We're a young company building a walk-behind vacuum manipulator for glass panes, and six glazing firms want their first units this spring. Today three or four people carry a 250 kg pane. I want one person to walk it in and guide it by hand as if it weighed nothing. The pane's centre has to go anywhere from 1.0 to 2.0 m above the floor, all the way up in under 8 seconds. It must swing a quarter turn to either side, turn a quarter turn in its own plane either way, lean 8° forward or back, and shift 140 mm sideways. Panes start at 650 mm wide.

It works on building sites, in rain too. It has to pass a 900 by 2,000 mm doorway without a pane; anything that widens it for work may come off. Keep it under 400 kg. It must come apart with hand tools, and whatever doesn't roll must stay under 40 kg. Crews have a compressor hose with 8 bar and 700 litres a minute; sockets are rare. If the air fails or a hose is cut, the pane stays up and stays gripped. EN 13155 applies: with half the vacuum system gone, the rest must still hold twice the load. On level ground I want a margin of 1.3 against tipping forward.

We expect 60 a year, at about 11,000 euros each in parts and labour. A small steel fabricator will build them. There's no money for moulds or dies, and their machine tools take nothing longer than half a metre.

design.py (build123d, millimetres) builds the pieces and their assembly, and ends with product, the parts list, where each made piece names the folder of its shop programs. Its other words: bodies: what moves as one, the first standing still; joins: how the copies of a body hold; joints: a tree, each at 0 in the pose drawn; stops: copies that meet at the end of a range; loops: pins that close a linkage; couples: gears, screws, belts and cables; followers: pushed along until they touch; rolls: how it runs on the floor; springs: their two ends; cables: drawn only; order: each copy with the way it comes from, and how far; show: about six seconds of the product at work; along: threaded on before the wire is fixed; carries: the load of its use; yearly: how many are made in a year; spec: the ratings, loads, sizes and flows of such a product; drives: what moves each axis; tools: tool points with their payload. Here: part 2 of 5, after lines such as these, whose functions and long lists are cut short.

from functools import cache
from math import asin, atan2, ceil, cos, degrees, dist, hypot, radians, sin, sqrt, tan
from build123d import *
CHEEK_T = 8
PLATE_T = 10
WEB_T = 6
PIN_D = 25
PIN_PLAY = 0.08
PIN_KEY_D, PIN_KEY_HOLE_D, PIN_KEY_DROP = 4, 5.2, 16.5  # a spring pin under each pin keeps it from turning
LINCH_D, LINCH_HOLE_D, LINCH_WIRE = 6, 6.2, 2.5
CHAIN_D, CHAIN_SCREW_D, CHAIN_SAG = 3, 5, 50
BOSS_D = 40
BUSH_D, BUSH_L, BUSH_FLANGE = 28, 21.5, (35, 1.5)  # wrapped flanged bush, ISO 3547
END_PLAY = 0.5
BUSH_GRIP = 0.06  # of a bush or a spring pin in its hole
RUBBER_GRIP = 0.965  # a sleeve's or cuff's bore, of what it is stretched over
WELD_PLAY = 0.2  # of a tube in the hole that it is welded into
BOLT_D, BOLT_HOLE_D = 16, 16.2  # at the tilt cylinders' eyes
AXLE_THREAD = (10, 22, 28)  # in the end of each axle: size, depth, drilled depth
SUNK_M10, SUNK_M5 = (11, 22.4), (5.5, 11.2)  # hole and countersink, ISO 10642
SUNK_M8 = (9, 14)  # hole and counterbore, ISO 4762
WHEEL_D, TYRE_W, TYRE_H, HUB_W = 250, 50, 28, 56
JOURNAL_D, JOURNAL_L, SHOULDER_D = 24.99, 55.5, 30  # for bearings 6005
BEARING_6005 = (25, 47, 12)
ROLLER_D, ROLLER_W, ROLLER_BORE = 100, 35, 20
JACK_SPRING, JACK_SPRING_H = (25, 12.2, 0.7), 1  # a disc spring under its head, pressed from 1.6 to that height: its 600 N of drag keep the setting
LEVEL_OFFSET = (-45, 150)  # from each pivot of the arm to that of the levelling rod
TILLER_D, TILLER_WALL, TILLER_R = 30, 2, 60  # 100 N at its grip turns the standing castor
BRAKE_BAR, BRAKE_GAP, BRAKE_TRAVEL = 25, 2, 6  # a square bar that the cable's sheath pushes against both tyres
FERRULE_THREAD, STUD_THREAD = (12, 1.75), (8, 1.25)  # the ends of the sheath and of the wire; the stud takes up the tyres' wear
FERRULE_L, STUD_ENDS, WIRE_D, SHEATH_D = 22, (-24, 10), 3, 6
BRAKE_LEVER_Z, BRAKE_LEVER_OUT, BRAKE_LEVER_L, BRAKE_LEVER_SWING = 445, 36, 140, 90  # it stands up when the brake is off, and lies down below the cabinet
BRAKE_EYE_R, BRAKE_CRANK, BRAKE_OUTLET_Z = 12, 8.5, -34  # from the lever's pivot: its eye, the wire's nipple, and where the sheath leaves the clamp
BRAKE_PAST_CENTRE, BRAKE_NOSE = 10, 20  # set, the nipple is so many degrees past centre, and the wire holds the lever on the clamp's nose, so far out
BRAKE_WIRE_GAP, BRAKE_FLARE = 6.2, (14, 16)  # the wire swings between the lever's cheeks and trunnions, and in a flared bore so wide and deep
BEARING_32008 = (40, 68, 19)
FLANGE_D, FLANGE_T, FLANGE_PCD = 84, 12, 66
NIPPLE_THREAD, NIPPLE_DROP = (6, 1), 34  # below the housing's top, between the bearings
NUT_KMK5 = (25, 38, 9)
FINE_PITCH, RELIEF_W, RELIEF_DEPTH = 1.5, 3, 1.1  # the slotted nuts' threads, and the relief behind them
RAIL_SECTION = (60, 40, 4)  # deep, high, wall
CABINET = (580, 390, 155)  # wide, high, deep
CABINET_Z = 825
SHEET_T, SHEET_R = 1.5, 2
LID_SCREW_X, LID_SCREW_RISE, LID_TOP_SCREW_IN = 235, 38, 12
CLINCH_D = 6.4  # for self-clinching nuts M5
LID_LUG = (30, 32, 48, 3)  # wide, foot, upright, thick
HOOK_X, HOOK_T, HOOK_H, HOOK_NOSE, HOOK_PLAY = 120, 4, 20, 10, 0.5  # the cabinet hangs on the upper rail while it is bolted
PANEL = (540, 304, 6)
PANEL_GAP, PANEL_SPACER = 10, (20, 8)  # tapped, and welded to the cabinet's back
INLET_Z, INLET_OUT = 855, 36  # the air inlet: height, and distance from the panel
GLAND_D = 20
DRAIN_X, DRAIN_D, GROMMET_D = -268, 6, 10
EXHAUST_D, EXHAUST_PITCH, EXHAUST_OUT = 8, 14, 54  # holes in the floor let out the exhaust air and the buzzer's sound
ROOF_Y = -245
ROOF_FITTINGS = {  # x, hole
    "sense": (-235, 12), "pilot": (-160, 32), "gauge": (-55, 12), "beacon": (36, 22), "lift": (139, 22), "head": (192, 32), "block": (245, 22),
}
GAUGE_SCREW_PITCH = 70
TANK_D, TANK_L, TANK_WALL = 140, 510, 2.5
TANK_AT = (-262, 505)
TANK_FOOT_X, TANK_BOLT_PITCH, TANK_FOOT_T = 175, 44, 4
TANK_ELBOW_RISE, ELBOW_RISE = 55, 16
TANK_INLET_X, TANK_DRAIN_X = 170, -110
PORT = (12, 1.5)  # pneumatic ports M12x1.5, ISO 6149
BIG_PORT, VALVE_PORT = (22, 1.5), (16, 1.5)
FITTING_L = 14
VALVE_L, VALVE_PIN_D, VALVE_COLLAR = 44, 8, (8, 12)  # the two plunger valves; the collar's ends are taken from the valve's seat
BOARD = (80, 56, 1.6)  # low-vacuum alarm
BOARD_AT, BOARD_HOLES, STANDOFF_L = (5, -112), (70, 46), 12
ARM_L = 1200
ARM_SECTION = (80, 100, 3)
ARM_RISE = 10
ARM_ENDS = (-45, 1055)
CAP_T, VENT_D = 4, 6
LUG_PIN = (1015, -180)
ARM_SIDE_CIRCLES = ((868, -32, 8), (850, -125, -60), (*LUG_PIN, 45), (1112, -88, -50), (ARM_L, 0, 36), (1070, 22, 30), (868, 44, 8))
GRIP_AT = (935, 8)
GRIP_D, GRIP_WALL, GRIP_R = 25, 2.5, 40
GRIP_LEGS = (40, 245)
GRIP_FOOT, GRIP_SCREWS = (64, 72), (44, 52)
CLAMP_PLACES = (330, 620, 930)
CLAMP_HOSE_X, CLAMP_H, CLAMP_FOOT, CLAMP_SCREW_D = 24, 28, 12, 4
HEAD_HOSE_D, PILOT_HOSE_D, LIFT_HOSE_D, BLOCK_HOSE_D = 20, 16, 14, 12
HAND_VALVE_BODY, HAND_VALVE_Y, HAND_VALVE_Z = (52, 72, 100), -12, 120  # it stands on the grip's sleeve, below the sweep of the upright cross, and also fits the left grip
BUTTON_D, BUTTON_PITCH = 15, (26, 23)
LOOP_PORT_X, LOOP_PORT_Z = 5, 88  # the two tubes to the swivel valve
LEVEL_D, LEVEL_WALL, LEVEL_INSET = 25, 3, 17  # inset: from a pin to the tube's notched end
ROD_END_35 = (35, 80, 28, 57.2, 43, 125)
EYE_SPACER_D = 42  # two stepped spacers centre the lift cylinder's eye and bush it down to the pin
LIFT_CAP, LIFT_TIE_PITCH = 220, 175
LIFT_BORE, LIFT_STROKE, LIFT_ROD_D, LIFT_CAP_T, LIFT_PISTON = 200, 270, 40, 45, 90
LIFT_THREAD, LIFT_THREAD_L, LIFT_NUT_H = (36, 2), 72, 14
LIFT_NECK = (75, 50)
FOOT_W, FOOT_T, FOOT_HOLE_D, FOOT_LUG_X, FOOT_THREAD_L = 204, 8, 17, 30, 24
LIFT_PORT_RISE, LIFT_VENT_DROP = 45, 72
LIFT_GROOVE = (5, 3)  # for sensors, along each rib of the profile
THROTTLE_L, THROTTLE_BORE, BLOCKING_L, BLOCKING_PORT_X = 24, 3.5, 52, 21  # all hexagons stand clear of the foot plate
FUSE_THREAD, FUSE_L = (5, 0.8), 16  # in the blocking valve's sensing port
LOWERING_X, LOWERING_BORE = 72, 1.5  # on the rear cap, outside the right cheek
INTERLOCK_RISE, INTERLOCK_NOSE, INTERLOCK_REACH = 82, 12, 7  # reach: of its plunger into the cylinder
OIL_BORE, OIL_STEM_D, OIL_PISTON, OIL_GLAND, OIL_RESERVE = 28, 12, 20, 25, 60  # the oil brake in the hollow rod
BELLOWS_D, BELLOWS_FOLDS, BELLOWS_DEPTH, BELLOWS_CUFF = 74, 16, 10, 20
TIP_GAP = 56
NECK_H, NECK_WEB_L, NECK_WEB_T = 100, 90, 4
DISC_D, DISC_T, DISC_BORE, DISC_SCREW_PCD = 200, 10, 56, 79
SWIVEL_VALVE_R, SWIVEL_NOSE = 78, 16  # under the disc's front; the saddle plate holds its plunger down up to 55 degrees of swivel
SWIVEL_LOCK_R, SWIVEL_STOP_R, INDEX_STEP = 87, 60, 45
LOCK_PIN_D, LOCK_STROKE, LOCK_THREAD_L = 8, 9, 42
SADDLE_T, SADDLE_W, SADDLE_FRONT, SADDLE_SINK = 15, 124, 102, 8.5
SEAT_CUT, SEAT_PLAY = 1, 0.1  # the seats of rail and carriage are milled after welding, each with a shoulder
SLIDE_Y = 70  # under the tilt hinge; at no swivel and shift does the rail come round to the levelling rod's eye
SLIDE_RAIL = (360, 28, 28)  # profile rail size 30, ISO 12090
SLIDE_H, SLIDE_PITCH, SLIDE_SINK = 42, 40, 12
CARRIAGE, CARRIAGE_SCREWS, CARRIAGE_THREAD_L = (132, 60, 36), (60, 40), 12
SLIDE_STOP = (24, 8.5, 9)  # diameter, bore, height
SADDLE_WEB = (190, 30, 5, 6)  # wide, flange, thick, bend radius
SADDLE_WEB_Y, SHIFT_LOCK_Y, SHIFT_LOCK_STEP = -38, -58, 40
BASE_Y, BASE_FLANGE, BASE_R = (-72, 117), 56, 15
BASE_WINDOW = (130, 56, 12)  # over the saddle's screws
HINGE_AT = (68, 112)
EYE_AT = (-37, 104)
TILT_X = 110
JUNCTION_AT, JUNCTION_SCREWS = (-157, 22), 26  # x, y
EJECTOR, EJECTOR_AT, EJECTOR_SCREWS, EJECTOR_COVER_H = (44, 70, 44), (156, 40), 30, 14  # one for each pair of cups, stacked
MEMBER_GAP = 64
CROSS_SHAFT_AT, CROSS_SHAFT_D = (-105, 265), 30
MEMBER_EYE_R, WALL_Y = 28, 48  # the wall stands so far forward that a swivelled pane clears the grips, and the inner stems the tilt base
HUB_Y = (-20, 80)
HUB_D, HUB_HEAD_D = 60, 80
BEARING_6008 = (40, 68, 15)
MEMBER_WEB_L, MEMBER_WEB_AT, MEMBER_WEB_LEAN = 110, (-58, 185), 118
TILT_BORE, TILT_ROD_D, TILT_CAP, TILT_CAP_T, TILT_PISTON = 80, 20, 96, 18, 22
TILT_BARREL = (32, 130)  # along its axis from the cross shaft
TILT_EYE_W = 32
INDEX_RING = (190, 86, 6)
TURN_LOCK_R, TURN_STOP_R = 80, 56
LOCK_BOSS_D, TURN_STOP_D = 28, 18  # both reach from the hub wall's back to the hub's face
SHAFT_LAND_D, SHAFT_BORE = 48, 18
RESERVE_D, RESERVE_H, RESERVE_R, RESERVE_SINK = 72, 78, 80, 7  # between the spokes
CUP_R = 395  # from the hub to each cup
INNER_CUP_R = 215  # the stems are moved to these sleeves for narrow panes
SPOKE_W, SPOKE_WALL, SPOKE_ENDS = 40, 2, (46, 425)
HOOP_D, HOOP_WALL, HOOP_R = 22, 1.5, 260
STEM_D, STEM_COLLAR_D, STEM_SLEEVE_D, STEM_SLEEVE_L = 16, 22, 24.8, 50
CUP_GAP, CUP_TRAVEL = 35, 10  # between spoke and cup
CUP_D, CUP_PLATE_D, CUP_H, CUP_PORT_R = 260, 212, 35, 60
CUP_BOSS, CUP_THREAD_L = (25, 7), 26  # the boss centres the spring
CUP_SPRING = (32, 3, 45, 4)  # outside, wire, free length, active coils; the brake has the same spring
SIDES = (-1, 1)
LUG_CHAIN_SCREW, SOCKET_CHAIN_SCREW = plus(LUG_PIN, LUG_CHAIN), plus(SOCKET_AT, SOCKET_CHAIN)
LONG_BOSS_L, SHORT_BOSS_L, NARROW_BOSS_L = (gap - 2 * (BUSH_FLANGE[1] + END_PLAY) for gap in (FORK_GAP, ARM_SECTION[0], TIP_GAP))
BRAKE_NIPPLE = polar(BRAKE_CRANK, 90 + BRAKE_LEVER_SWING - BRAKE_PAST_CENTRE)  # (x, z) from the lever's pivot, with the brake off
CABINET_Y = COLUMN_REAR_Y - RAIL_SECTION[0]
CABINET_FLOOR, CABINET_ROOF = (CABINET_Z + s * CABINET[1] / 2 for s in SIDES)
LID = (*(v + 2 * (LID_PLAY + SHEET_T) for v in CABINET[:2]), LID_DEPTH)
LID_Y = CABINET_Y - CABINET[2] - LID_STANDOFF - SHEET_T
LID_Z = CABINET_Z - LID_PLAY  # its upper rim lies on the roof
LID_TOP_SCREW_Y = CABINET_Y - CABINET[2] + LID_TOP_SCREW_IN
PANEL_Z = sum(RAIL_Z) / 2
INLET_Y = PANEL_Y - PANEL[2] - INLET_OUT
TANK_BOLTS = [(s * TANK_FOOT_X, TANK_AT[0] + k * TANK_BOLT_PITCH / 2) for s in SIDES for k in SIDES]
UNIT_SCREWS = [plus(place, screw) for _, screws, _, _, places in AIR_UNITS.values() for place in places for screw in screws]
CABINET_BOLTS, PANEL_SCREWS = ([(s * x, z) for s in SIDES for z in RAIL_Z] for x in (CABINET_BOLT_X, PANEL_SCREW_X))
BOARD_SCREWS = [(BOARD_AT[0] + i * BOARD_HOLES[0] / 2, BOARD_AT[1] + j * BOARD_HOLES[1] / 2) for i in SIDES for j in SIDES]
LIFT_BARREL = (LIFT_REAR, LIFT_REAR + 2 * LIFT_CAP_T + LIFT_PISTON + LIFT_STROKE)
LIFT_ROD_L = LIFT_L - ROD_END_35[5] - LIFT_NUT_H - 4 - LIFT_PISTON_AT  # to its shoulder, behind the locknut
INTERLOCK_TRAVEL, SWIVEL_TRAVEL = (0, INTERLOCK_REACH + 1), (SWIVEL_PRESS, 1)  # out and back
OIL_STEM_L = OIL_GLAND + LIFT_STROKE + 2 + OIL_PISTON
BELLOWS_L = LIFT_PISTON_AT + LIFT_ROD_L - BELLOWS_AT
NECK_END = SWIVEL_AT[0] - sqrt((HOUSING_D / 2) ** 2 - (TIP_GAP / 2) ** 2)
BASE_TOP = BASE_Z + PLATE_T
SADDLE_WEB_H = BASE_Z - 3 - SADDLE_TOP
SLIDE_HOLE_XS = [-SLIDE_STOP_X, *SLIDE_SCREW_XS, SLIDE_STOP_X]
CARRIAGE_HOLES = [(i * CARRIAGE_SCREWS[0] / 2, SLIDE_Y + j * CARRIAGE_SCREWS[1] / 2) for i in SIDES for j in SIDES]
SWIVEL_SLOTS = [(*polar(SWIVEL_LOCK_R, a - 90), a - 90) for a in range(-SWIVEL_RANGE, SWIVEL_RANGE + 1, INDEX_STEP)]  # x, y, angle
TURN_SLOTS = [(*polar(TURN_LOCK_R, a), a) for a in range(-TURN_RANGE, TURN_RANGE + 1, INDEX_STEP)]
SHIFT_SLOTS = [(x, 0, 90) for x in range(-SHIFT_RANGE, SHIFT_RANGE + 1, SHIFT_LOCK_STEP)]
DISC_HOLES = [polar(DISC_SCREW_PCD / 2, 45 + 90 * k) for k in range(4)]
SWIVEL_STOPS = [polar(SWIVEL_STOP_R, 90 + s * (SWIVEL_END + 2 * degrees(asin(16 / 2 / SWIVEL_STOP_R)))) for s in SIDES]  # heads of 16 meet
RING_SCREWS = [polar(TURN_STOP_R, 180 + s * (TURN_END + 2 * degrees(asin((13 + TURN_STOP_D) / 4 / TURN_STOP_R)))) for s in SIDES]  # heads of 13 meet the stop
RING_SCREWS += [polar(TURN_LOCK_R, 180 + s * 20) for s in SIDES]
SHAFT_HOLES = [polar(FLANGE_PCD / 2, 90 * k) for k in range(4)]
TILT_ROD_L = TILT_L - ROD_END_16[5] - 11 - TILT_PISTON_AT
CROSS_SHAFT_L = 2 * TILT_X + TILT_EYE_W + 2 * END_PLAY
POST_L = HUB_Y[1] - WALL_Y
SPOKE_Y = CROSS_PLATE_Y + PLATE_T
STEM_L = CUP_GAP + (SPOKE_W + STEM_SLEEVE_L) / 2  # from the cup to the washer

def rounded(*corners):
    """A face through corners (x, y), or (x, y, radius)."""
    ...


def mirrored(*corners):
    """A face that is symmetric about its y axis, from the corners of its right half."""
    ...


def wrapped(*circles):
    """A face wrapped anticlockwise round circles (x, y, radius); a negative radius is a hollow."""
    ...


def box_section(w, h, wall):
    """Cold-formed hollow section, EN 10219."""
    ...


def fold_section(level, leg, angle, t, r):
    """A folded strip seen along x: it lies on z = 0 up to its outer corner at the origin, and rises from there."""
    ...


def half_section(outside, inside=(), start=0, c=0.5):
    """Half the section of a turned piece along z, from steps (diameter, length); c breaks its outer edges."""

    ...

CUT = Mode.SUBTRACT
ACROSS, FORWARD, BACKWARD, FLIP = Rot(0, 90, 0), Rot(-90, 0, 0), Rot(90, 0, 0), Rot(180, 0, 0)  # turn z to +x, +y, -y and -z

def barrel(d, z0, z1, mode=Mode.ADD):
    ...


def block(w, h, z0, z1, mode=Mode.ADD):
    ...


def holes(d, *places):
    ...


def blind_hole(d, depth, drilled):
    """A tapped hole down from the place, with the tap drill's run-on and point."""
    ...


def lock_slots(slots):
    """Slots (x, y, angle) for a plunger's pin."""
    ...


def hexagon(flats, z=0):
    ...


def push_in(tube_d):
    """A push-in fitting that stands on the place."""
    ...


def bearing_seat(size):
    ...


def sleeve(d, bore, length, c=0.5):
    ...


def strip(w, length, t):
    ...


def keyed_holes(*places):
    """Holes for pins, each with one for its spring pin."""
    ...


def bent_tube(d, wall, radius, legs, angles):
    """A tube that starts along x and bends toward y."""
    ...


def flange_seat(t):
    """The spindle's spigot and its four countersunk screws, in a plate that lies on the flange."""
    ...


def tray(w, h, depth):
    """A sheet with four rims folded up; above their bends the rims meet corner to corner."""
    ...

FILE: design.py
def cabinet_holes():
    """Holes (diameter, along the wall, out from the back) in the roof, the floor and the left wall, and (diameter, x, y) in the back."""
    roof = [(d, x, CABINET_Y - ROOF_Y) for x, d in ROOF_FITTINGS.values()]
    roof += [(5.5, ROOF_FITTINGS["gauge"][0] + s * GAUGE_SCREW_PITCH / 2, CABINET_Y - ROOF_Y) for s in SIDES]
    roof += [(CLINCH_D, s * LID_SCREW_X, CABINET_Y - LID_TOP_SCREW_Y) for s in SIDES]
    floor = [(9, x, CABINET_Y - y) for x, y in TANK_BOLTS] + [(GROMMET_D, DRAIN_X, CABINET_Y - INLET_Y)]
    floor += [(EXHAUST_D, i * EXHAUST_PITCH, EXHAUST_OUT + j * EXHAUST_PITCH) for i in range(-5, 6) for j in range(-2, 3)]
    left = [(GLAND_D, INLET_Z - CABINET_Z, CABINET_Y - INLET_Y)]
    back = [(9, x, z - CABINET_Z) for x, z in CABINET_BOLTS + PANEL_SCREWS]
    return roof, floor, left, back


@cache
def make_cabinet():
    w, h, depth = CABINET
    roof, floor, left, back = cabinet_holes()
    with BuildPart() as cabinet:
        add(tray(w, h, depth))
        places = [(d, Pos(x, h / 2, z) * FORWARD) for d, x, z in roof] + [(d, Pos(x, -h / 2, z) * FORWARD) for d, x, z in floor]
        places += [(d, Pos(-w / 2, y, z) * ACROSS) for d, y, z in left] + [(d, Pos(x, y)) for d, x, y in back]
        for d, place in places:
            with Locations(place):
                barrel(d, -SHEET_T, SHEET_T, CUT)
    return cabinet.part


@cache
def make_cabinet_hook():
    """The origin is where the cabinet's back meets the rail's top."""
    throat = RAIL_SECTION[0] + HOOK_PLAY
    end = throat + HOOK_NOSE + 2
    with BuildPart() as hook:
        extrude(rounded((0, 0), (throat, 0, 2), (throat + 2, -HOOK_NOSE, 2), (end, -HOOK_NOSE, 3), (end, HOOK_NOSE, 6), (0, HOOK_H)), HOOK_T)
    return hook.part


def lid_holes():
    """Holes (diameter, x, y) in the face, and (diameter, x, in from the face) in the upper rim."""
    return [(5.5, s * LID_SCREW_X, CABINET_FLOOR + LID_SCREW_RISE - LID_Z) for s in SIDES], [(5.5, s * LID_SCREW_X, LID_TOP_SCREW_Y - LID_Y) for s in SIDES]


@cache
def make_lid():
    face, rim = lid_holes()
    with BuildPart() as lid:
        add(tray(*LID))
        for d, place in [(d, Pos(x, y)) for d, x, y in face] + [(d, Pos(x, LID[1] / 2, z) * FORWARD) for d, x, z in rim]:
            with Locations(place):
                barrel(d, -SHEET_T, SHEET_T, CUT)
    return lid.part


@cache
def make_lid_lug():
    w, foot, upright, t = LID_LUG
    with BuildPart() as lug:
        extrude(fold_section(foot, upright, 90, t, t), w / 2, both=True)
        holes(CLINCH_D, Pos(0, 0, LID_SCREW_RISE - SHEET_T) * FORWARD)
    return lug.part


@cache
def make_panel():
    with BuildPart() as panel:
        with BuildSketch():
            RectangleRounded(*PANEL[:2], 6)
        extrude(amount=PANEL[2])
        holes(9, *[(x, z - PANEL_Z) for x, z in PANEL_SCREWS])
        holes(5, *UNIT_SCREWS)
        holes(4.2, *BOARD_SCREWS)
    return panel.part


@cache
def make_panel_spacer():
    return sleeve(*PANEL_SPACER, PANEL_GAP)


@cache
def make_alarm_board():
    with BuildPart() as board:
        block(*BOARD[:2], 0, BOARD[2])
        with GridLocations(*BOARD_HOLES, 2, 2):
            Hole(3.2 / 2)
    return board.part


# ---------------------------------------------------------------- Arm, levelling rod, cylinder foot and tip bracket
@cache
def make_arm_tube():
    """Along z from the rear pin; x is up."""
    w, h, wall = ARM_SECTION
    with BuildPart() as tube:
        extrude(Pos(0, 0, ARM_ENDS[0]) * box_section(h, w, wall), ARM_ENDS[1] - ARM_ENDS[0])
        holes(BOSS_D + WELD_PLAY, Pos(-ARM_RISE, 0, 0) * FORWARD)
        with Locations(*[Pos(h / 2, 0, along) * ACROSS for along in CLAMP_PLACES]):
            Hole(CLAMP_SCREW_D / 2, wall)
    return tube.part


@cache
def make_arm_cap():
    w, h, wall = ARM_SECTION
    with BuildPart() as cap:
        with BuildSketch():
            RectangleRounded(w - wall, h - wall, 1.5 * wall)
        extrude(amount=CAP_T)
        holes(VENT_D, (0, 3 * wall - h / 2 + VENT_D))
    return cap.part


@cache
def make_arm_side():
    with BuildPart() as side:
        extrude(wrapped(*ARM_SIDE_CIRCLES), CHEEK_T)
        keyed_holes((ARM_L, 0), LUG_PIN)
        with Locations(GRIP_AT), GridLocations(*GRIP_SCREWS, 2, 2):
            Hole(6 / 2)
        holes(CHAIN_SCREW_D, LUG_CHAIN_SCREW)
    return side.part


@cache
def make_long_boss():
    return sleeve(BOSS_D, BUSH_D, LONG_BOSS_L)


@cache
def make_short_boss():
    return sleeve(BOSS_D, BUSH_D, SHORT_BOSS_L)


@cache
def make_narrow_boss():
    return sleeve(BOSS_D, BUSH_D, NARROW_BOSS_L)


@cache
def make_grip_foot():
    with BuildPart() as foot:
        with BuildSketch():
            RectangleRounded(*GRIP_FOOT, 8)
        extrude(amount=WEB_T)
        with GridLocations(*GRIP_SCREWS, 2, 2):
            Hole(6.6 / 2)
    return foot.part


@cache
def make_grip_tube():
    return bent_tube(GRIP_D, GRIP_WALL, GRIP_R, GRIP_LEGS, [90])


@cache
def make_level_tube():
    """Along z from the rear pin; its ends are notched to the bosses."""
    length = ARM_L - 2 * LEVEL_INSET
    with BuildPart() as tube:
        revolve(half_section([(LEVEL_D, length)], [(LEVEL_D - 2 * LEVEL_WALL, length)], start=LEVEL_INSET, c=0), Axis.Z)
        with Locations(*[Pos(0, 0, z) * ACROSS for z in (0, ARM_L)]):
            barrel(BOSS_D, -LEVEL_D, LEVEL_D, CUT)
    return tube.part


@cache
def make_eye_spacer():
    """The origin is on the ball's face."""
    bore, ball_w = ROD_END_35[0], ROD_END_35[4]
    spigot, collar = ball_w / 2 - END_PLAY, (ARM_SECTION[0] - ball_w) / 2 - END_PLAY
    with BuildPart() as spacer:
        revolve(half_section([(bore - PIN_PLAY, spigot), (EYE_SPACER_D, collar)], [(PIN_D, spigot + collar)], start=-spigot), Axis.Z)
    return spacer.part


@cache
def make_foot_plate():
    with BuildPart() as plate:
        with BuildSketch():
            RectangleRounded(FOOT_W, FOOT_W, (FOOT_W - LIFT_TIE_PITCH) / 2)
        extrude(amount=FOOT_T)
        with GridLocations(LIFT_TIE_PITCH, LIFT_TIE_PITCH, 2, 2):
            Hole(FOOT_HOLE_D / 2)
        extrude(wrapped((0, LIFT_PORT_RISE, 18), (0, INTERLOCK_RISE, 13)), FOOT_T, mode=CUT)
        holes(30, (LOWERING_X, 0))
    return plate.part


@cache
def make_foot_lug():
    reach = LIFT_BARREL[0] - FOOT_T
    with BuildPart() as lug:
        extrude(wrapped((0, 0, 33), (reach, -50, 0), (reach, 50, 0)), CHEEK_T)
        holes(BOSS_D + WELD_PLAY, (0, 0))
    return lug.part


@cache
def make_tip_cheek():
    with BuildPart() as cheek:
        extrude(wrapped((NECK_END, 0, 0), (NECK_END, NECK_H, 0), (42, NECK_H + 50, -50), (*LEVEL_OFFSET, 28), (-47, 45, 30), (0, 0, 38), (75, -45, -45)), WEB_T)
        holes(BOSS_D + WELD_PLAY, (0, 0))
        keyed_holes(LEVEL_OFFSET)
    return cheek.part


@cache
def make_neck_web():
    return strip(TIP_GAP, NECK_WEB_L, NECK_WEB_T)


@cache
def make_index_disc():
    with BuildPart() as disc:
        barrel(DISC_D, 0, DISC_T)
        holes(DISC_BORE, (0, 0))
        extrude(lock_slots(SWIVEL_SLOTS), DISC_T, mode=CUT)
        holes(10, *SWIVEL_STOPS)
        holes(VALVE_PORT[0], (0, SWIVEL_VALVE_R))
        with Locations(*[(*at, DISC_T) for at in DISC_HOLES]):
            CounterSinkHole(SUNK_M5[0] / 2, SUNK_M5[1] / 2, counter_sink_angle=90)
    return disc.part


# ---------------------------------------------------------------- Saddle, tilt base and tilting member
@cache
def make_saddle_plate():
    shoulder = SLIDE_Y - CARRIAGE[1] / 2
    with BuildPart() as plate:
        extrude(mirrored((22, -SWIVEL_LOCK_R - 18, 18), (SADDLE_W / 2, -50, 15), (SADDLE_W / 2, SADDLE_FRONT, 8)), SADDLE_T)
        with Locations((0, (shoulder + SADDLE_FRONT) / 2)):
            block(SADDLE_W, SADDLE_FRONT - shoulder, SADDLE_T - SEAT_CUT, SADDLE_T, CUT)
        flange_seat(SADDLE_T)
        with Locations(*[Pos(*at) * FLIP for at in CARRIAGE_HOLES]):
            CounterBoreHole(SUNK_M8[0] / 2, SUNK_M8[1] / 2, SADDLE_SINK)
        holes(10, (0, SWIVEL_STOP_R))
        holes(16, (0, -SWIVEL_LOCK_R))
    return plate.part


def saddle_web_corners():
    """The right half of its upright part, from the foot to the bend."""
    w, _, t, r = SADDLE_WEB
    return (w / 4, -SADDLE_WEB_H), (w / 2, -t - r)


@cache
def make_saddle_web():
    w, flange, t, r = SADDLE_WEB
    with BuildPart() as web:
        extrude(fold_section(SADDLE_WEB_H, flange, 90, t, r), w / 2, both=True)
        extrude(mirrored(*saddle_web_corners(), (w / 2, 0)), flange, mode=Mode.INTERSECT)
        extrude(Plane.XZ * Pos(0, SADDLE_WEB_Y - SHIFT_LOCK_Y) * lock_slots(SHIFT_SLOTS), t, mode=CUT)
    return web.part


def base_corners():
    """The right half of the tilt base's plan, from its front face."""
    return (TILT_X + 5, BASE_Y[0] - BASE_Y[1], 15), (SLIDE_RAIL[0] / 2, -10 - BASE_Y[1], 15)


def base_window():
    with BuildSketch() as window, Locations((0, -BASE_Y[1])):
        RectangleRounded(*BASE_WINDOW)
    return window.sketch


@cache
def make_tilt_base():
    """Lies on its top face; the origin is on its front face."""
    front, half = BASE_Y[1], SLIDE_RAIL[0] / 2
    with BuildPart() as base:
        extrude(fold_section(front - BASE_Y[0], BASE_FLANGE, 90, PLATE_T, BASE_R), half, both=True)
        extrude(mirrored(*base_corners(), (half, 0)), BASE_FLANGE, mode=Mode.INTERSECT)
        with Locations((0, SLIDE_Y - front)):
            block(SLIDE_RAIL[0], SLIDE_RAIL[1] + SEAT_PLAY, PLATE_T - SEAT_CUT, PLATE_T, CUT)
        extrude(base_window(), PLATE_T, mode=CUT)
        holes(8, *[(x, SLIDE_Y - front) for x in SLIDE_HOLE_XS])
        for d, (x, y), pitch in ((5.5, JUNCTION_AT, JUNCTION_SCREWS), (5, EJECTOR_AT, EJECTOR_SCREWS)):
            holes(d, *[(s * pitch / 2 - x, y - front) for s in SIDES])
        holes(16, (0, SHIFT_LOCK_Y - front))
    return base.part


@cache
def make_slide_stop():
    return sleeve(*SLIDE_STOP)


@cache
def make_hinge_lug():
    drop = BASE_TOP - HINGE_AT[1]
    with BuildPart() as lug:
        extrude(wrapped((0, 0, 26), (-34, drop, 0), (18, drop, 0)), CHEEK_T)
        keyed_holes((0, 0))
    return lug.part


@cache
def make_eye_lug():
    """Its toe runs on over the rail, as a rib."""
    drop, toe = BASE_TOP - EYE_AT[1], SLIDE_Y + SLIDE_RAIL[1] / 2 - EYE_AT[0]
    with BuildPart() as lug:
        extrude(wrapped((0, 0, 19), (-19, drop, 0), (toe, drop, 0), (toe, drop + 8, 0), (100, drop + 48, -40), (35, 0, 12)), PLATE_T)
        holes(BOLT_HOLE_D, (0, 0))
    return lug.part


@cache
def make_member_cheek():
    with BuildPart() as cheek:
        extrude(wrapped((0, 0, MEMBER_EYE_R), (WALL_Y - 20, 30, 20), (WALL_Y - 20, 150, 20), (*CROSS_SHAFT_AT, 26), (-140, 95, -100)), WEB_T)
        holes(BOSS_D + WELD_PLAY, (0, 0))
        holes(CROSS_SHAFT_D + WELD_PLAY, CROSS_SHAFT_AT)
    return cheek.part


@cache
def make_member_web():
    return strip(MEMBER_GAP, MEMBER_WEB_L, WEB_T)


@cache
def make_hub_wall():
    with BuildPart() as wall:
        extrude(wrapped((38, -42, 10), (TURN_LOCK_R, 0, 22), (38, 50, 10), (-38, 50, 10), (-TURN_STOP_R, 0, 18), (-38, -42, 10)), PLATE_T)
        holes(HUB_D + WELD_PLAY, (0, 0))
        holes(LOCK_BOSS_D + WELD_PLAY, (TURN_LOCK_R, 0))
        holes(TURN_STOP_D + WELD_PLAY, (-TURN_STOP_R, 0))
    return wall.part


@cache
def make_lock_boss():
    """Holds the plunger right up to its nose."""
    return sleeve(LOCK_BOSS_D, 16, POST_L, c=0)


@cache
def make_turn_stop():
    with BuildPart() as stop:
        barrel(TURN_STOP_D, 0, POST_L)
    return stop.part


@cache
def make_hub():
    head = HUB_Y[1] - WALL_Y - PLATE_T
    length, rear, front = HUB_Y[1] - HUB_Y[0], BEARING_6005, BEARING_6008
    bore = [bearing_seat(rear), (41, length - rear[2] - front[2] - 1.5), (60, 1.5), bearing_seat(front)]
    with BuildPart() as hub:
        revolve(half_section([(HUB_D, length - head), (HUB_HEAD_D, head)], bore, start=HUB_Y[0]), Axis.Z)
    return hub.part


@cache
def make_cross_shaft():
    journal = (BOLT_D - 0.07, TILT_EYE_W + 2 * END_PLAY)
    with BuildPart() as shaft:
        revolve(half_section([journal, (CROSS_SHAFT_D, CROSS_SHAFT_L - 2 * journal[1]), journal], start=-CROSS_SHAFT_L / 2), Axis.Z)
        with Locations(Location(), FLIP), Locations((0, 0, CROSS_SHAFT_L / 2)):
            blind_hole(*AXLE_THREAD)
    return shaft.part


# ---------------------------------------------------------------- Cross
@cache
def make_hub_shaft():
    """Hollow: both vacuum tubes pass through it, and twist with the cross."""
    thread, rear, front = NUT_KMK5[2] + 1, BEARING_6005, BEARING_6008  # M25x1.5
    steps = [(NUT_KMK5[0], thread), (NUT_KMK5[0] - 2 * RELIEF_DEPTH, RELIEF_W), (rear[0], rear[2] - 2),
             (SHOULDER_D, HUB_Y[1] - HUB_Y[0] - rear[2] - front[2] - 1), (front[0], front[2] + 1), (SHAFT_LAND_D, SPOKE_Y - HUB_Y[1]), (FLANGE_D, PLATE_T)]
    length = sum(step[1] for step in steps)
    with BuildPart() as shaft:
        revolve(half_section(steps, [(SHAFT_BORE, length)], start=SPOKE_Y + PLATE_T - length, c=0.6), Axis.Z)
        holes(9, *SHAFT_HOLES)
    return shaft.part


@cache
def make_index_ring():
    with BuildPart() as ring:
        barrel(INDEX_RING[0], 0, INDEX_RING[2])
        holes(INDEX_RING[1], (0, 0))
        holes(9, *RING_SCREWS)
        extrude(lock_slots(TURN_SLOTS), INDEX_RING[2], mode=CUT)
    return ring.part


@cache
def make_cross_plate():
    with BuildPart() as plate:
        barrel(INDEX_RING[0], 0, PLATE_T)
        holes(SHAFT_LAND_D + 0.2, (0, 0))
        holes(8, *RING_SCREWS, *SHAFT_HOLES)
        holes(6, *[(0, s * RESERVE_R) for s in SIDES])
    return plate.part


@cache
def make_spoke():
    """Along z from the hub's axis."""
    with BuildPart() as spoke:
        extrude(Pos(0, 0, SPOKE_ENDS[0]) * box_section(SPOKE_W, SPOKE_W, SPOKE_WALL), SPOKE_ENDS[1] - SPOKE_ENDS[0])
        holes(STEM_SLEEVE_D + WELD_PLAY, *[Pos(0, 0, r) * ACROSS for r in (CUP_R, INNER_CUP_R)])
    return spoke.part


@cache
def make_hoop_quarter():
    with BuildPart() as hoop:
        with BuildSketch(Plane.XZ), Locations((HOOP_R, 0)):
            Circle(HOOP_D / 2)
            Circle(HOOP_D / 2 - HOOP_WALL, mode=CUT)
        revolve(axis=Axis.Z, revolution_arc=90)
    return hoop.part


@cache
def make_stem_sleeve():
    return sleeve(STEM_SLEEVE_D, STEM_D, STEM_SLEEVE_L)


@cache
def make_cup_stem():
    """The origin is on the cup's spring seat: the guide with a tapped end, a collar that ends the travel, M16 into the cup."""
    collar = CUP_GAP - (STEM_SLEEVE_L - SPOKE_W) / 2 - CUP_TRAVEL
    steps = [(STEM_D - 0.1, STEM_L - collar), (STEM_COLLAR_D, collar - CUP_BOSS[1]), (13.3, 4), (16, CUP_THREAD_L - 6)]
    with BuildPart() as stem:
        revolve(half_section(steps, start=-STEM_L, c=0.7), Axis.Z)
        with Locations(Pos(0, 0, -STEM_L) * FLIP):
            blind_hole(*AXLE_THREAD)
    return stem.part

@cache
def make_cup_spring():
    return sleeve(CUP_SPRING[0], CUP_SPRING[0] - 2 * CUP_SPRING[1], CUP_GAP, c=0)


# ---------------------------------------------------------------- Standard parts
FLATS = {8: 13, 10: 16, 12: 18, 16: 24, 36: 55}


@cache
def make_cap_screw(d, length):
    head, key = {3: (5.5, 2.5), 4: (7, 3), 5: (8.5, 4), 6: (10, 5), 8: (13, 6), 10: (16, 8), 16: (24, 14)}[d]
    with BuildPart() as screw:
        barrel(d, -length, 0)
        barrel(head, 0, d)
        chamfer(screw.edges().sort_by(Axis.Z)[-1], d / 12)
        extrude(hexagon(key, d), -0.55 * d, mode=CUT)
    return screw.part


@cache
def make_button_screw(d, length):
    head, high, key = {5: (9.5, 2.75, 3), 6: (10.5, 3.3, 4)}[d]
    with BuildPart() as screw:
        revolve(Plane.XZ * rounded((0, -length), (d / 2, -length), (d / 2, 0), (head / 2, 0), (head / 2, high, high - 0.4), (0, high)), Axis.Z)
        extrude(hexagon(key, high), -0.6 * high, mode=CUT)
    return screw.part


@cache
def make_sunk_screw(d, length):
    with BuildPart() as screw:
        revolve(Plane.XZ * rounded((0, -length), (d / 2, -length), (d / 2, -0.62 * d), (1.12 * d, 0), (0, 0)), Axis.Z)
        extrude(hexagon(0.6 * d), -0.44 * d, mode=CUT)
    return screw.part


@cache
def make_bolt(d, length):
    with BuildPart() as bolt:
        barrel(d, -length, 0)
        extrude(hexagon(FLATS[d]), {8: 5.3, 10: 6.4, 12: 7.5}[d])
    return bolt.part


@cache
def make_nut(d, high, collar=0):
    with BuildPart() as nut:
        extrude(hexagon(FLATS[d]), high)
        if collar:
            barrel(0.9 * FLATS[d], high, high + collar)
        holes(d, (0, 0))
    return nut.part


@cache
def make_ring(d, bore, length, c=0):
    return sleeve(d, bore, length, c)


@cache
def make_slotted_nut(size):
    """Its raised face bears on the inner ring alone; a set screw presses a threaded insert onto the shaft's thread."""
    bore, d, high = size
    with BuildPart() as nut:
        revolve(half_section([(d, high - 0.5), (bore + 6, 0.5)], [(bore, high)], c=0), Axis.Z)
        with PolarLocations(d / 2, 4):
            block(5, 6, 0, high, CUT)
        with Locations(Rot(0, 0, 45) * Pos(d / 2, 0, high / 2) * ACROSS):
            barrel(5, -1.5, 0, CUT)
    return nut.part


@cache
def make_inner_ring(size):
    bore, d, w = size
    return sleeve(bore + 0.32 * (d - bore), bore, w, 0.5)


@cache
def make_outer_ring(size):
    bore, d, w = size
    return sleeve(d, bore + 0.32 * (d - bore) + 0.1, w, 0.5)


@cache
def make_bearing_cone():
    """With its rollers; the wide face lies on z = 0."""
    bore, _, w = BEARING_32008
    with BuildPart() as cone:
        revolve(Plane.XZ * rounded((bore / 2, 0, 1), (29, 0), (25, w), (bore / 2, w, 1)), Axis.Z)
    return cone.part


@cache
def make_bearing_cup():
    _, d, w = BEARING_32008
    with BuildPart() as cup:
        revolve(Plane.XZ * rounded((29.05, 0), (d / 2, 0, 1), (d / 2, w, 1), (25.05, w)), Axis.Z)
    return cup.part


@cache
def make_bush():
    with BuildPart() as bush:
        revolve(half_section([(BUSH_D + BUSH_GRIP, BUSH_L - BUSH_FLANGE[1]), BUSH_FLANGE], [(PIN_D, BUSH_L)], start=BUSH_FLANGE[1] - BUSH_L, c=0.3), Axis.Z)
    return bush.part


@cache
def make_linch_pin():
    """Its shank lies along y through the origin."""
    with BuildPart() as pin:
        with Locations(FORWARD):
            barrel(LINCH_D, -20, 13)
        with Locations((0, 19)):
            block(12, 12, -LINCH_D / 2, 8)
        add(make_linch_ring(), mode=CUT)
    return pin.part


@cache
def make_linch_ring():
    """Snapped down round the pin that it keeps."""
    with BuildPart() as ring:
        with Locations((0, 3, 4.5)):
            Torus((PIN_D - PIN_PLAY + LINCH_WIRE) / 2 + 3, LINCH_WIRE / 2)
    return ring.part


@cache
def make_clinch_nut():
    with BuildPart() as nut:
        revolve(half_section([(CLINCH_D, 0.9), (8.7, 2)], [(5, 2.9)], start=-0.9, c=0), Axis.Z)
    return nut.part


@cache
def make_spring_pin(length):
    """As it sits in its hole."""
    with BuildPart() as pin:
        revolve(half_section([(PIN_KEY_D + BUSH_GRIP, length)], [(0.6 * PIN_KEY_D, length)], c=0.3), Axis.Z)
        with Locations((0, PIN_KEY_D / 2)):
            block(0.4, PIN_KEY_D, 0, length, CUT)
    return pin.part


@cache
def make_jack_spring():
    """As it sits under the screw's head."""
    d, bore, t = JACK_SPRING
    with BuildPart() as spring:
        revolve(Plane.XZ * rounded((d / 2, 0), (d / 2, t), (bore / 2 + 1, JACK_SPRING_H), (bore / 2, JACK_SPRING_H), (bore / 2, JACK_SPRING_H - t), (d / 2 - 1, 0)), Axis.Z)
    return spring.part


@cache
def make_grease_nipple():
    with BuildPart() as nipple:
        revolve(Plane.XZ * rounded((0, -5), (NIPPLE_THREAD[0] / 2, -5), (NIPPLE_THREAD[0] / 2, 4), (2.2, 6), (3.4, 9, 2), (1.5, 11), (0, 11)), Axis.Z)
        extrude(hexagon(7), 3)
    return nipple.part


@cache
def make_brake_ferrule():
    """The origin is on the bar's front face."""
    with BuildPart() as ferrule:
        barrel(FERRULE_THREAD[0], -BRAKE_BAR, FERRULE_L)
        extrude(hexagon(17), 7)
        barrel(SHEATH_D + 0.2, FERRULE_L - 10, FERRULE_L, CUT)
        holes(WIRE_D + 0.1, (0, 0))
    return ferrule.part


@cache
def make_brake_stud():
    """With the wire up to the ferrule; the origin is on the spring's seat."""
    with BuildPart() as stud:
        barrel(STUD_THREAD[0], *STUD_ENDS)
        barrel(WIRE_D, 0, CUP_GAP + BRAKE_BAR)
    return stud.part


def brake_lever_outline():
    return Plane.XZ * wrapped((0, 0, BRAKE_EYE_R), (0, 45, 7), (*BRAKE_NIPPLE, 5.5))


@cache
def make_brake_lever_clamp():
    """Round the tiller along z. The lever turns on two trunnions, and lies on the nose when it is set."""
    nose, (flare_d, flare_l) = (BRAKE_LEVER_OUT + BRAKE_NOSE, -BRAKE_EYE_R, 4), BRAKE_FLARE
    with BuildPart() as clamp:
        barrel(TILLER_D + 12, BRAKE_OUTLET_Z, 14)
        extrude(Plane.XZ * wrapped((0, BRAKE_OUTLET_Z, 0), (BRAKE_LEVER_OUT + 9, BRAKE_OUTLET_Z, 0), nose, (BRAKE_LEVER_OUT, 0, 14), (0, 14, 0)), 11, both=True)
        extrude(Pos(BRAKE_LEVER_OUT, 0) * Rot(0, BRAKE_LEVER_SWING, 0) * brake_lever_outline(), 7.1, both=True, mode=CUT)
        with Locations((BRAKE_LEVER_OUT, 0)):
            block(2 * BRAKE_LEVER_OUT - TILLER_D - 12, 14.2, BRAKE_OUTLET_Z + flare_l, 14, CUT)
            with Locations((0, 0, BRAKE_OUTLET_Z + flare_l / 2)):
                Cone((SHEATH_D + 0.2) / 2, flare_d / 2, flare_l, mode=CUT)
            with Locations(FORWARD, BACKWARD):
                barrel(8, BRAKE_WIRE_GAP / 2, 13)
        holes(TILLER_D, (0, 0))
    return clamp.part


@cache
def make_brake_lever():
    """The origin is on its pivot. Its eye is forked, and the wire's nipple spans the fork."""
    with BuildPart() as lever:
        extrude(brake_lever_outline(), 7, both=True)
        block(3 * BRAKE_EYE_R, BRAKE_WIRE_GAP, -BRAKE_EYE_R, BRAKE_CRANK, CUT)
        with Locations(Pos(BRAKE_NIPPLE[0], 0, BRAKE_NIPPLE[1]) * FORWARD):
            barrel(2 * WIRE_D, -BRAKE_WIRE_GAP / 2, BRAKE_WIRE_GAP / 2)
        revolve(half_section([(22, BRAKE_LEVER_L - 40)], start=40, c=3), Axis.Z)
        holes(8.1, FORWARD)
    return lever.part


@cache
def make_rod_end(size, tapped):
    """The eye lies along x; the shank points to -z."""
    bore, head, w, ball, _, reach = size
    with BuildPart() as end:
        with Locations(ACROSS):
            barrel(head, -w / 2, w / 2)
        barrel(w - 1, -head / 2 - 4, 0)
        barrel(1.36 * bore, -reach, -head / 2 - 2)
        extrude(hexagon(1.4 * bore, -reach), bore / 2)
        barrel(tapped, -reach, 1.7 * bore - reach, CUT)
        Sphere(ball / 2 + 0.03, rotation=(0, 90, 0), mode=CUT)
    return end.part


@cache
def make_rod_ball(size):
    bore, _, _, ball, w, _ = size
    with BuildPart() as piece:
        Sphere(ball / 2)
        block(ball, ball, -w / 2, w / 2, Mode.INTERSECT)
        holes(bore, (0, 0))
    return piece.part


# ---------------------------------------------------------------- Bought units: wheels, slide, plungers, cylinders, cups
@cache
def make_wheel():
    rim, half, seat = WHEEL_D / 2 - TYRE_H, HUB_W / 2, bearing_seat(BEARING_6005)
    with BuildPart() as wheel:
        revolve(half_section([(60, HUB_W)], [seat, (42, HUB_W - 2 * seat[1]), seat], start=-half), Axis.Z)
        revolve(half_section([(2 * rim, TYRE_W - 4)], [(2 * rim - 12, TYRE_W - 4)], start=2 - TYRE_W / 2, c=0), Axis.Z)
        revolve(half_section([(2 * rim - 6, 5)], [(54, 5)], start=-2.5, c=0), Axis.Z)
        with PolarLocations((rim + 24) / 2, 6):
            block(rim - 30, 7, -18, 18)
    return wheel.part


@cache
def make_tyre():
    rim, half = WHEEL_D / 2 - TYRE_H, TYRE_W / 2
    with BuildPart() as tyre:
        revolve(Plane.XZ * rounded((rim, -half), (WHEEL_D / 2, -half, 12), (WHEEL_D / 2, half, 12), (rim, half)), Axis.Z)
    return tyre.part


@cache
def make_roller():
    r, w = ROLLER_D / 2, ROLLER_W
    with BuildPart() as roller:
        revolve(Plane.XZ * rounded((ROLLER_BORE / 2, 0, 1), (r, 0, 9), (r, w, 9), (ROLLER_BORE / 2, w, 1)), Axis.Z)
        for z in (0, w - 5):
            revolve(half_section([(70, 5)], [(38, 5)], start=z, c=0), Axis.Z, mode=CUT)
    return roller.part


def slide_section(play=0):
    """The rail hangs from z = 0."""
    w, h = SLIDE_RAIL[1] / 2 + play, SLIDE_RAIL[2] + play
    return Plane.YZ * mirrored((w, -h), (w, 5 - h + play), (w - 3, 8 - h + play), (w - 3, 12 - h), (w, 15 - h), (w, 0))


@cache
def make_slide_rail():
    with BuildPart() as rail:
        extrude(slide_section(), SLIDE_RAIL[0] / 2, both=True)
        with Locations(*[Pos(x, 0, -SLIDE_RAIL[2]) * FLIP for x in SLIDE_HOLE_XS]):
            CounterBoreHole(SUNK_M8[0] / 2, SUNK_M8[1] / 2, SLIDE_SINK)
    return rail.part


@cache
def make_carriage():
    length, w, h = CARRIAGE
    with BuildPart() as carriage:
        block(length, w - 2, 1, h)
        block(0.7 * length, w, 0, h)
        extrude(Pos(0, 0, SLIDE_H) * slide_section(0.04), length, both=True, mode=CUT)
        with GridLocations(*CARRIAGE_SCREWS, 2, 2):
            barrel(8, 0, CARRIAGE_THREAD_L, CUT)
    return carriage.part


@cache
def make_plunger():
    """Index plunger M16x1.5; the origin is at its nose."""
    top = LOCK_THREAD_L + 7
    with BuildPart() as body:
        barrel(16, 0, LOCK_THREAD_L)
        extrude(hexagon(19, LOCK_THREAD_L), 7)
        barrel(LOCK_PIN_D + 0.06, 0, top, CUT)
        barrel(11.5, 10, 14 + LOCK_STROKE, CUT)
    return body.part


@cache
def make_plunger_knob():
    top = LOCK_THREAD_L + 7
    with BuildPart() as pin:
        revolve(half_section([(LOCK_PIN_D, 7 + 10), (11, 4), (LOCK_PIN_D, top - 14)], start=-7, c=0.5), Axis.Z)
        revolve(Plane.XZ * rounded((0, top), (8, top), (8, top + 11, 4), (13, top + 15, 2), (13, top + 23, 4), (0, top + 23)), Axis.Z)
    return pin.part


REAR_CAP_PORTS = (BIG_PORT, (0, -LIFT_PORT_RISE)), (VALVE_PORT, (0, -INTERLOCK_RISE)), (PORT, (LOWERING_X, 0))


@cache
def make_lift_barrel():
    rear, front = LIFT_BARREL
    with BuildPart() as cylinder:
        with BuildSketch(Plane.XY.offset(rear), Plane.XY.offset(front - 14)):
            RectangleRounded(LIFT_CAP, LIFT_CAP, (LIFT_CAP - LIFT_TIE_PITCH) / 2)
        extrude(amount=14)
        with BuildSketch(Plane.XY.offset(rear)):
            Circle(LIFT_BORE / 2 + 5)
            with PolarLocations(LIFT_TIE_PITCH / sqrt(2) - 8, 4, 45):
                RectangleRounded(44, 28, 13)
                with Locations(*[(2, s * 14) for s in SIDES]):
                    Rectangle(LIFT_GROOVE[0], 2 * LIFT_GROOVE[1], mode=CUT)
        extrude(amount=front - rear)
        barrel(LIFT_NECK[0], front, front + LIFT_NECK[1])
        barrel(LIFT_BORE, rear + LIFT_CAP_T, front - LIFT_CAP_T, CUT)
        barrel(LIFT_ROD_D + 0.08, front - LIFT_CAP_T, front + LIFT_NECK[1], CUT)
        with Locations((0, 0, rear + LIFT_CAP_T)):
            barrel(OIL_STEM_D, 0, OIL_STEM_L)
            barrel(OIL_BORE - 0.1, OIL_STEM_L - OIL_PISTON, OIL_STEM_L)
        with GridLocations(LIFT_TIE_PITCH, LIFT_TIE_PITCH, 2, 2):
            barrel(16, rear, rear + FOOT_THREAD_L, CUT)
            barrel(16, front - FOOT_THREAD_L, front, CUT)
        for port, place in REAR_CAP_PORTS:
            with Locations(place):
                barrel(port[0], rear, rear + LIFT_CAP_T, CUT)
        with Locations((0, LIFT_VENT_DROP)):
            barrel(BIG_PORT[0], front - LIFT_CAP_T, front, CUT)
    return cylinder.part


def piston_rod(bore, piston, rod_d, length, thread):
    """The origin is on the piston's rear face; the raised bands are its seal and its guide ring."""
    with BuildPart() as rod:
        band, land = (bore - 0.1, piston / 4), (bore - 3, piston / 6)
        revolve(half_section([land, band, land, band, land, (rod_d, length - piston), thread], c=0.5), Axis.Z)
    return rod.part


@cache
def make_lift_rod():
    """Hollow behind a gland, and full of oil."""
    with BuildPart() as rod:
        add(piston_rod(LIFT_BORE, LIFT_PISTON, LIFT_ROD_D, LIFT_ROD_L, (LIFT_THREAD[0], LIFT_THREAD_L)))
        barrel(OIL_STEM_D + 0.1, 0, OIL_GLAND, CUT)
        barrel(OIL_BORE, OIL_GLAND, OIL_STEM_L + OIL_RESERVE, CUT)
    return rod.part


@cache
def make_bellows():
    """A band clip holds each cuff: one on the cylinder's neck, one on its rod."""
    cuff = BELLOWS_CUFF + 4
    step = (BELLOWS_L - cuff - 16) / (2 * BELLOWS_FOLDS)
    folds = [(BELLOWS_D / 2 - (BELLOWS_DEPTH if k % 2 == 0 else 0), cuff + k * step) for k in range(2 * BELLOWS_FOLDS + 1)]
    neck, rod = (RUBBER_GRIP * d / 2 for d in (LIFT_NECK[0], LIFT_ROD_D))
    outer = [(neck + 4, 0), (neck + 4, cuff - 1), *folds, (rod + 4, BELLOWS_L - 11), (rod + 4, BELLOWS_L)]
    inner = [(neck, 0), (neck, cuff - 3), (folds[0][0] - 1.5, cuff - 2), *[(r - 1.5, z) for r, z in folds], (rod, BELLOWS_L - 12), (rod, BELLOWS_L)]
    with BuildPart() as bellows:
        revolve(Plane.XZ * rounded(*outer, *inner[::-1]), Axis.Z)
        for r, z in ((neck, 6), (rod, BELLOWS_L - 9)):
            revolve(half_section([(2 * r + 10, 8)], [(2 * r + 4, 8)], start=z, c=0), Axis.Z)
    return bellows.part


TILT_PORTS = (TILT_BARREL[0] + TILT_CAP_T / 2, TILT_BARREL[1] - TILT_CAP_T / 2)
TILT_TEE_OUT = TILT_CAP / 2 + 14


@cache
def make_tilt_barrel():
    """With its rear eye, and a throttle and check valve with a tee on each port."""
    rear, front = TILT_BARREL
    with BuildPart() as cylinder:
        with BuildSketch(Plane.XY.offset(rear), Plane.XY.offset(front - TILT_CAP_T)):
            RectangleRounded(TILT_CAP, TILT_CAP, 10)
        extrude(amount=TILT_CAP_T)
        barrel(TILT_BORE + 8, rear, front)
        with GridLocations(72, 72, 2, 2):
            barrel(11, rear - 14, front + 5)
        block(TILT_CAP - 6, TILT_CAP - 6, rear - 9, rear)
        extrude(Plane.YZ * wrapped((0, 0, 17), (28, rear - 9, 0), (-28, rear - 9, 0)), TILT_EYE_W / 2, both=True)
        holes(BOLT_D, ACROSS)
        barrel(TILT_BORE, rear + TILT_CAP_T, front - TILT_CAP_T, CUT)
        barrel(TILT_ROD_D + 0.06, front - TILT_CAP_T, front, CUT)
        for z in TILT_PORTS:
            with Locations(Pos(0, 0, z) * FORWARD):
                barrel(15, TILT_CAP / 2, TILT_TEE_OUT + 9)
            with Locations(*[Pos(s * 4, TILT_TEE_OUT, z) * Rot(0, s * 90, 0) for s in SIDES]):
                push_in(6)
    return cylinder.part


@cache
def make_tee_plug():
    """The origin is on the push-in fitting's face; the band is where its collet bites."""
    with BuildPart() as plug:
        revolve(half_section([(6, 3), (6.2 + 0.04, 4), (6, 11), (9, 3)], start=-10, c=0), Axis.Z)
    return plug.part


@cache
def make_tilt_rod():
    return piston_rod(TILT_BORE, TILT_PISTON, TILT_ROD_D, TILT_ROD_L, (16, 32))


@cache
def make_cup_plate():
    """The origin is on its spring seat; it faces +z."""
    r = CUP_PLATE_D / 2
    with BuildPart() as plate:
        revolve(Plane.XZ * rounded((0, 0), (21, 0, 2), (23, 10), (r - 22, 10, 30), (r, 15), (r, 18), (r - 5, 18), (r - 5, 20), (r, 20), (r, 24), (0, 24)), Axis.Z)
        barrel(CUP_BOSS[0], -CUP_BOSS[1], 0)
        barrel(16, -CUP_BOSS[1], CUP_THREAD_L - CUP_BOSS[1], CUT)
        holes(PORT[0], (-CUP_PORT_R, 0))
        with Locations((-CUP_PORT_R, 0)):
            barrel(20, 21, 24, CUT)
    return plate.part


@cache
def make_cup_lip():
    r, lip = CUP_PLATE_D / 2, CUP_D / 2
    with BuildPart() as seal:
        revolve(Plane.XZ * rounded((r, 20), (r - 5, 20), (r - 5, 18), (r, 18), (r, 15), (r + 7, 15, 3), (r + 9, 24, 4), (lip, CUP_H - 2), (lip, CUP_H), (lip - 5, CUP_H), (r + 2, 29), (r - 14, 29), (r - 14, 24), (r, 24)), Axis.Z)
    return seal.part


@cache
def make_cup_filter():
    with BuildPart() as disc:
        barrel(20, 21, 24)
    return disc.part


@cache
def make_spoke_plug():
    inner = SPOKE_W - 2 * SPOKE_WALL
    with BuildPart() as plug:
        with BuildSketch():
            RectangleRounded(SPOKE_W, SPOKE_W, 2 * SPOKE_WALL)
        extrude(amount=4)
        extrude(box_section(inner, inner, SPOKE_WALL), -12)
    return plug.part


@cache
def make_grip_sleeve(d):
    outer, inner = d / 2 + 4, RUBBER_GRIP * d / 2
    with BuildPart() as grip:
        revolve(Plane.XZ * rounded((0, -3), (outer, -3, 5), (outer, 120, 2), (inner, 120), (inner, 0), (0, 0)), Axis.Z)
    return grip.part


@cache
def make_tube_plug(d, wall):
    with BuildPart() as plug:
        revolve(half_section([(d, 4), (d - 2 * wall + 0.04, 12)], start=-4, c=1), Axis.Z)
        barrel(d - 4 * wall, 0, 12, CUT)
    return plug.part


PILOT_SOCKET_Y = -32


@cache
def make_hand_valve():
    """Clamps round the grip along z. Its buttons face the operator, from the bottom: up and down, float and grip, the two for tilt, and two for release in deep collars."""
    w, length, h = HAND_VALVE_BODY
    with BuildPart() as valve:
        with BuildSketch(), Locations((0, HAND_VALVE_Y)):
            RectangleRounded(w, length, 4)
        extrude(amount=h)
        holes(GRIP_D, (0, 0))
        with Locations(Pos(0, HAND_VALVE_Y - length / 2, h / 2) * BACKWARD):
            with GridLocations(*BUTTON_PITCH, 2, 4):
                barrel(BUTTON_D, 0, 6)
            with Locations((0, 1.5 * BUTTON_PITCH[1])), GridLocations(BUTTON_PITCH[0], 0, 2, 1):
                barrel(BUTTON_D + 5, 0, 11)
                barrel(BUTTON_D + 1, 6, 11, CUT)
        with Locations(Pos(0, HAND_VALVE_Y + length / 2, h / 2) * FORWARD):
            barrel(BIG_PORT[0], -10, 0, CUT)
        with Locations((0, PILOT_SOCKET_Y, h)):
            push_in(PILOT_HOSE_D)
        with Locations(*[Pos(s * LOOP_PORT_X, HAND_VALVE_Y + length / 2, LOOP_PORT_Z) * FORWARD for s in SIDES]):
            push_in(4)
    return valve.part


@cache
def make_hose_clamp():
    with BuildPart() as clamp:
        extrude(Plane.XZ * mirrored((38, 0), (38, CLAMP_H, 8), (10, CLAMP_H, 3), (8, CLAMP_FOOT)), 12, both=True)
        for s, d in zip(SIDES, (HEAD_HOSE_D, PILOT_HOSE_D)):
            holes(d + 1, Pos(s * CLAMP_HOSE_X, 0, CLAMP_H / 2) * FORWARD)
        holes(CLAMP_SCREW_D + 0.5, (0, 0))
    return clamp.part


# ---------------------------------------------------------------- Bought units: tank, valves and fittings
@cache
def make_tank():
    """Along z; y is up."""
    r, half, top = TANK_D / 2, TANK_L / 2, CABINET_FLOOR - TANK_AT[1]
    shell = lambda inset: Plane.XZ * rounded((0, inset - half), (r - inset, inset - half, 58 - inset), (r - inset, half - inset, 58 - inset), (0, half - inset))
    with BuildPart() as tank:
        revolve(shell(0), Axis.Z)
        barrel(TANK_D + 3, -3, 3)
        for s in SIDES:
            with Locations((0, (top + 50) / 2, s * (TANK_FOOT_X - 18))):
                block(TANK_BOLT_PITCH + 26, top - 50, -2, 2)
        with Locations((0, top - TANK_FOOT_T / 2)):
            block(TANK_BOLT_PITCH + 26, TANK_FOOT_T, -TANK_FOOT_X - 18, TANK_FOOT_X + 18)
        ports = [Pos(0, 0, half), Pos(0, 0, -half) * FLIP, *[Pos(0, -r, z) * BACKWARD for z in (TANK_INLET_X, TANK_DRAIN_X)]]
        with Locations(*ports):
            barrel(30, -6, 10)
        revolve(shell(TANK_WALL), Axis.Z, mode=CUT)
        with Locations(*ports):
            barrel(BIG_PORT[0], -8, 10, CUT)
        with Locations(*[Pos(y - TANK_AT[0], top, x) * FORWARD for x, y in TANK_BOLTS]):
            barrel(9, -TANK_FOOT_T, 0, CUT)
    return tank.part


def port_stud(port, flats):
    """A fitting's thread, below z = 0, and its hexagon."""
    barrel(port[0], -9, 0)
    add(Solid.extrude(hexagon(flats).face(), (0, 0, 7)))


def elbow(port, flats, tube_d, rise):
    with BuildPart() as fitting:
        port_stud(port, flats)
        barrel(tube_d + 6, 0, rise + tube_d / 2 + 3)
        with Locations(Pos(tube_d / 2 + 1, 0, rise) * ACROSS):
            barrel(tube_d + 5, -4, 0)
            push_in(tube_d)
            barrel(tube_d - 2, -tube_d / 2 - 1, FITTING_L, CUT)
        barrel(tube_d - 1, -9, rise + tube_d / 2, CUT)
    return fitting.part


@cache
def make_tank_elbow():
    return elbow(BIG_PORT, 27, 12, TANK_ELBOW_RISE)


@cache
def make_cup_elbow():
    return elbow(PORT, 16, 8, ELBOW_RISE)


def straight_fitting(port, flats, d, length, tube_d=0):
    with BuildPart() as fitting:
        port_stud(port, flats)
        barrel(d, 0, length)
        chamfer(fitting.edges().sort_by(Axis.Z)[-1], 1.5)
        if tube_d:
            with Locations((0, 0, length)):
                push_in(tube_d)
            holes(tube_d - 2, (0, 0))
    return fitting.part


@cache
def make_inlet_coupling():
    return straight_fitting(BIG_PORT, 27, 24, 42, 12)


@cache
def make_relief_valve():
    return straight_fitting(BIG_PORT, 27, 17, 30)


@cache
def make_drain_valve():
    return straight_fitting(BIG_PORT, 27, 14, 14)


@cache
def make_silencer():
    return straight_fitting(BIG_PORT, 25, 20, 34)


@cache
def make_port_throttle():
    with BuildPart() as nipple:
        barrel(BIG_PORT[0], -9, 0)
        extrude(hexagon(27), THROTTLE_L)
        barrel(BIG_PORT[0], THROTTLE_L - 12, THROTTLE_L, CUT)
        holes(THROTTLE_BORE, (0, 0))
    return nipple.part


@cache
def make_blocking_valve():
    """The small port on the right takes its pilot, and that on the left gives the cylinder's pressure."""
    with BuildPart() as valve:
        add(straight_fitting(BIG_PORT, 27, 30, BLOCKING_L, LIFT_HOSE_D))
        with Locations(*[(s * BLOCKING_PORT_X, 0, BLOCKING_L - 16) for s in SIDES]):
            block(14, 11, -10, 0)
        with Locations((BLOCKING_PORT_X, 0, BLOCKING_L - 16)):
            push_in(4)
        with Locations((-BLOCKING_PORT_X, 0, BLOCKING_L - 16)):
            barrel(FUSE_THREAD[0], -7, 0, CUT)
    return valve.part


@cache
def make_sense_fuse():
    with BuildPart() as fuse:
        barrel(FUSE_THREAD[0], -5, 0)
        barrel(11, 0, FUSE_L)
        with Locations((0, 0, FUSE_L)):
            push_in(6)
        holes(2.5, (0, 0))
    return fuse.part


@cache
def make_lowering_valve():
    """Its button lies in a deep collar, and its orifice blows out at the side."""
    with BuildPart() as valve:
        barrel(PORT[0], -9, 0)
        extrude(hexagon(19), THROTTLE_L)
        revolve(half_section([(22, 20), (28, 14)], start=THROTTLE_L, c=1), Axis.Z)
        revolve(half_section([(24, 10)], [(20, 10)], start=THROTTLE_L + 24, c=0), Axis.Z, mode=CUT)
        barrel(20, THROTTLE_L + 30, THROTTLE_L + 34, CUT)
        barrel(4, -9, THROTTLE_L, CUT)
        with Locations(Pos(11, 0, THROTTLE_L + 8) * ACROSS):
            Hole(LOWERING_BORE / 2, 8)
    return valve.part


def plunger_valve(nose, out, back):
    """A screw-in valve with two 4 mm ports; its plunger can go so far out, and so far back, before the collar meets a stop."""
    with BuildPart() as valve:
        barrel(VALVE_PORT[0], -nose, 0)
        extrude(hexagon(19), THROTTLE_L)
        barrel(20, THROTTLE_L, VALVE_L)
        with Locations(*[(s * LOOP_PORT_X, 0, VALVE_L) for s in SIDES]):
            push_in(4)
        barrel(VALVE_PIN_D + 0.1, -nose, VALVE_COLLAR[0], CUT)
        barrel(VALVE_PIN_D + 5, VALVE_COLLAR[0] - out, VALVE_COLLAR[1] + back, CUT)
    return valve.part


@cache
def make_release_interlock():
    return plunger_valve(INTERLOCK_NOSE, *INTERLOCK_TRAVEL)


@cache
def make_interlock_plunger():
    with BuildPart() as plunger:
        barrel(VALVE_PIN_D, -LIFT_CAP_T - INTERLOCK_REACH, VALVE_COLLAR[0])
        chamfer(plunger.edges().sort_by(Axis.Z)[0], 1)
        barrel(VALVE_PIN_D + 4, *VALVE_COLLAR)
    return plunger.part


@cache
def make_swivel_valve():
    return plunger_valve(SWIVEL_NOSE, *SWIVEL_TRAVEL)
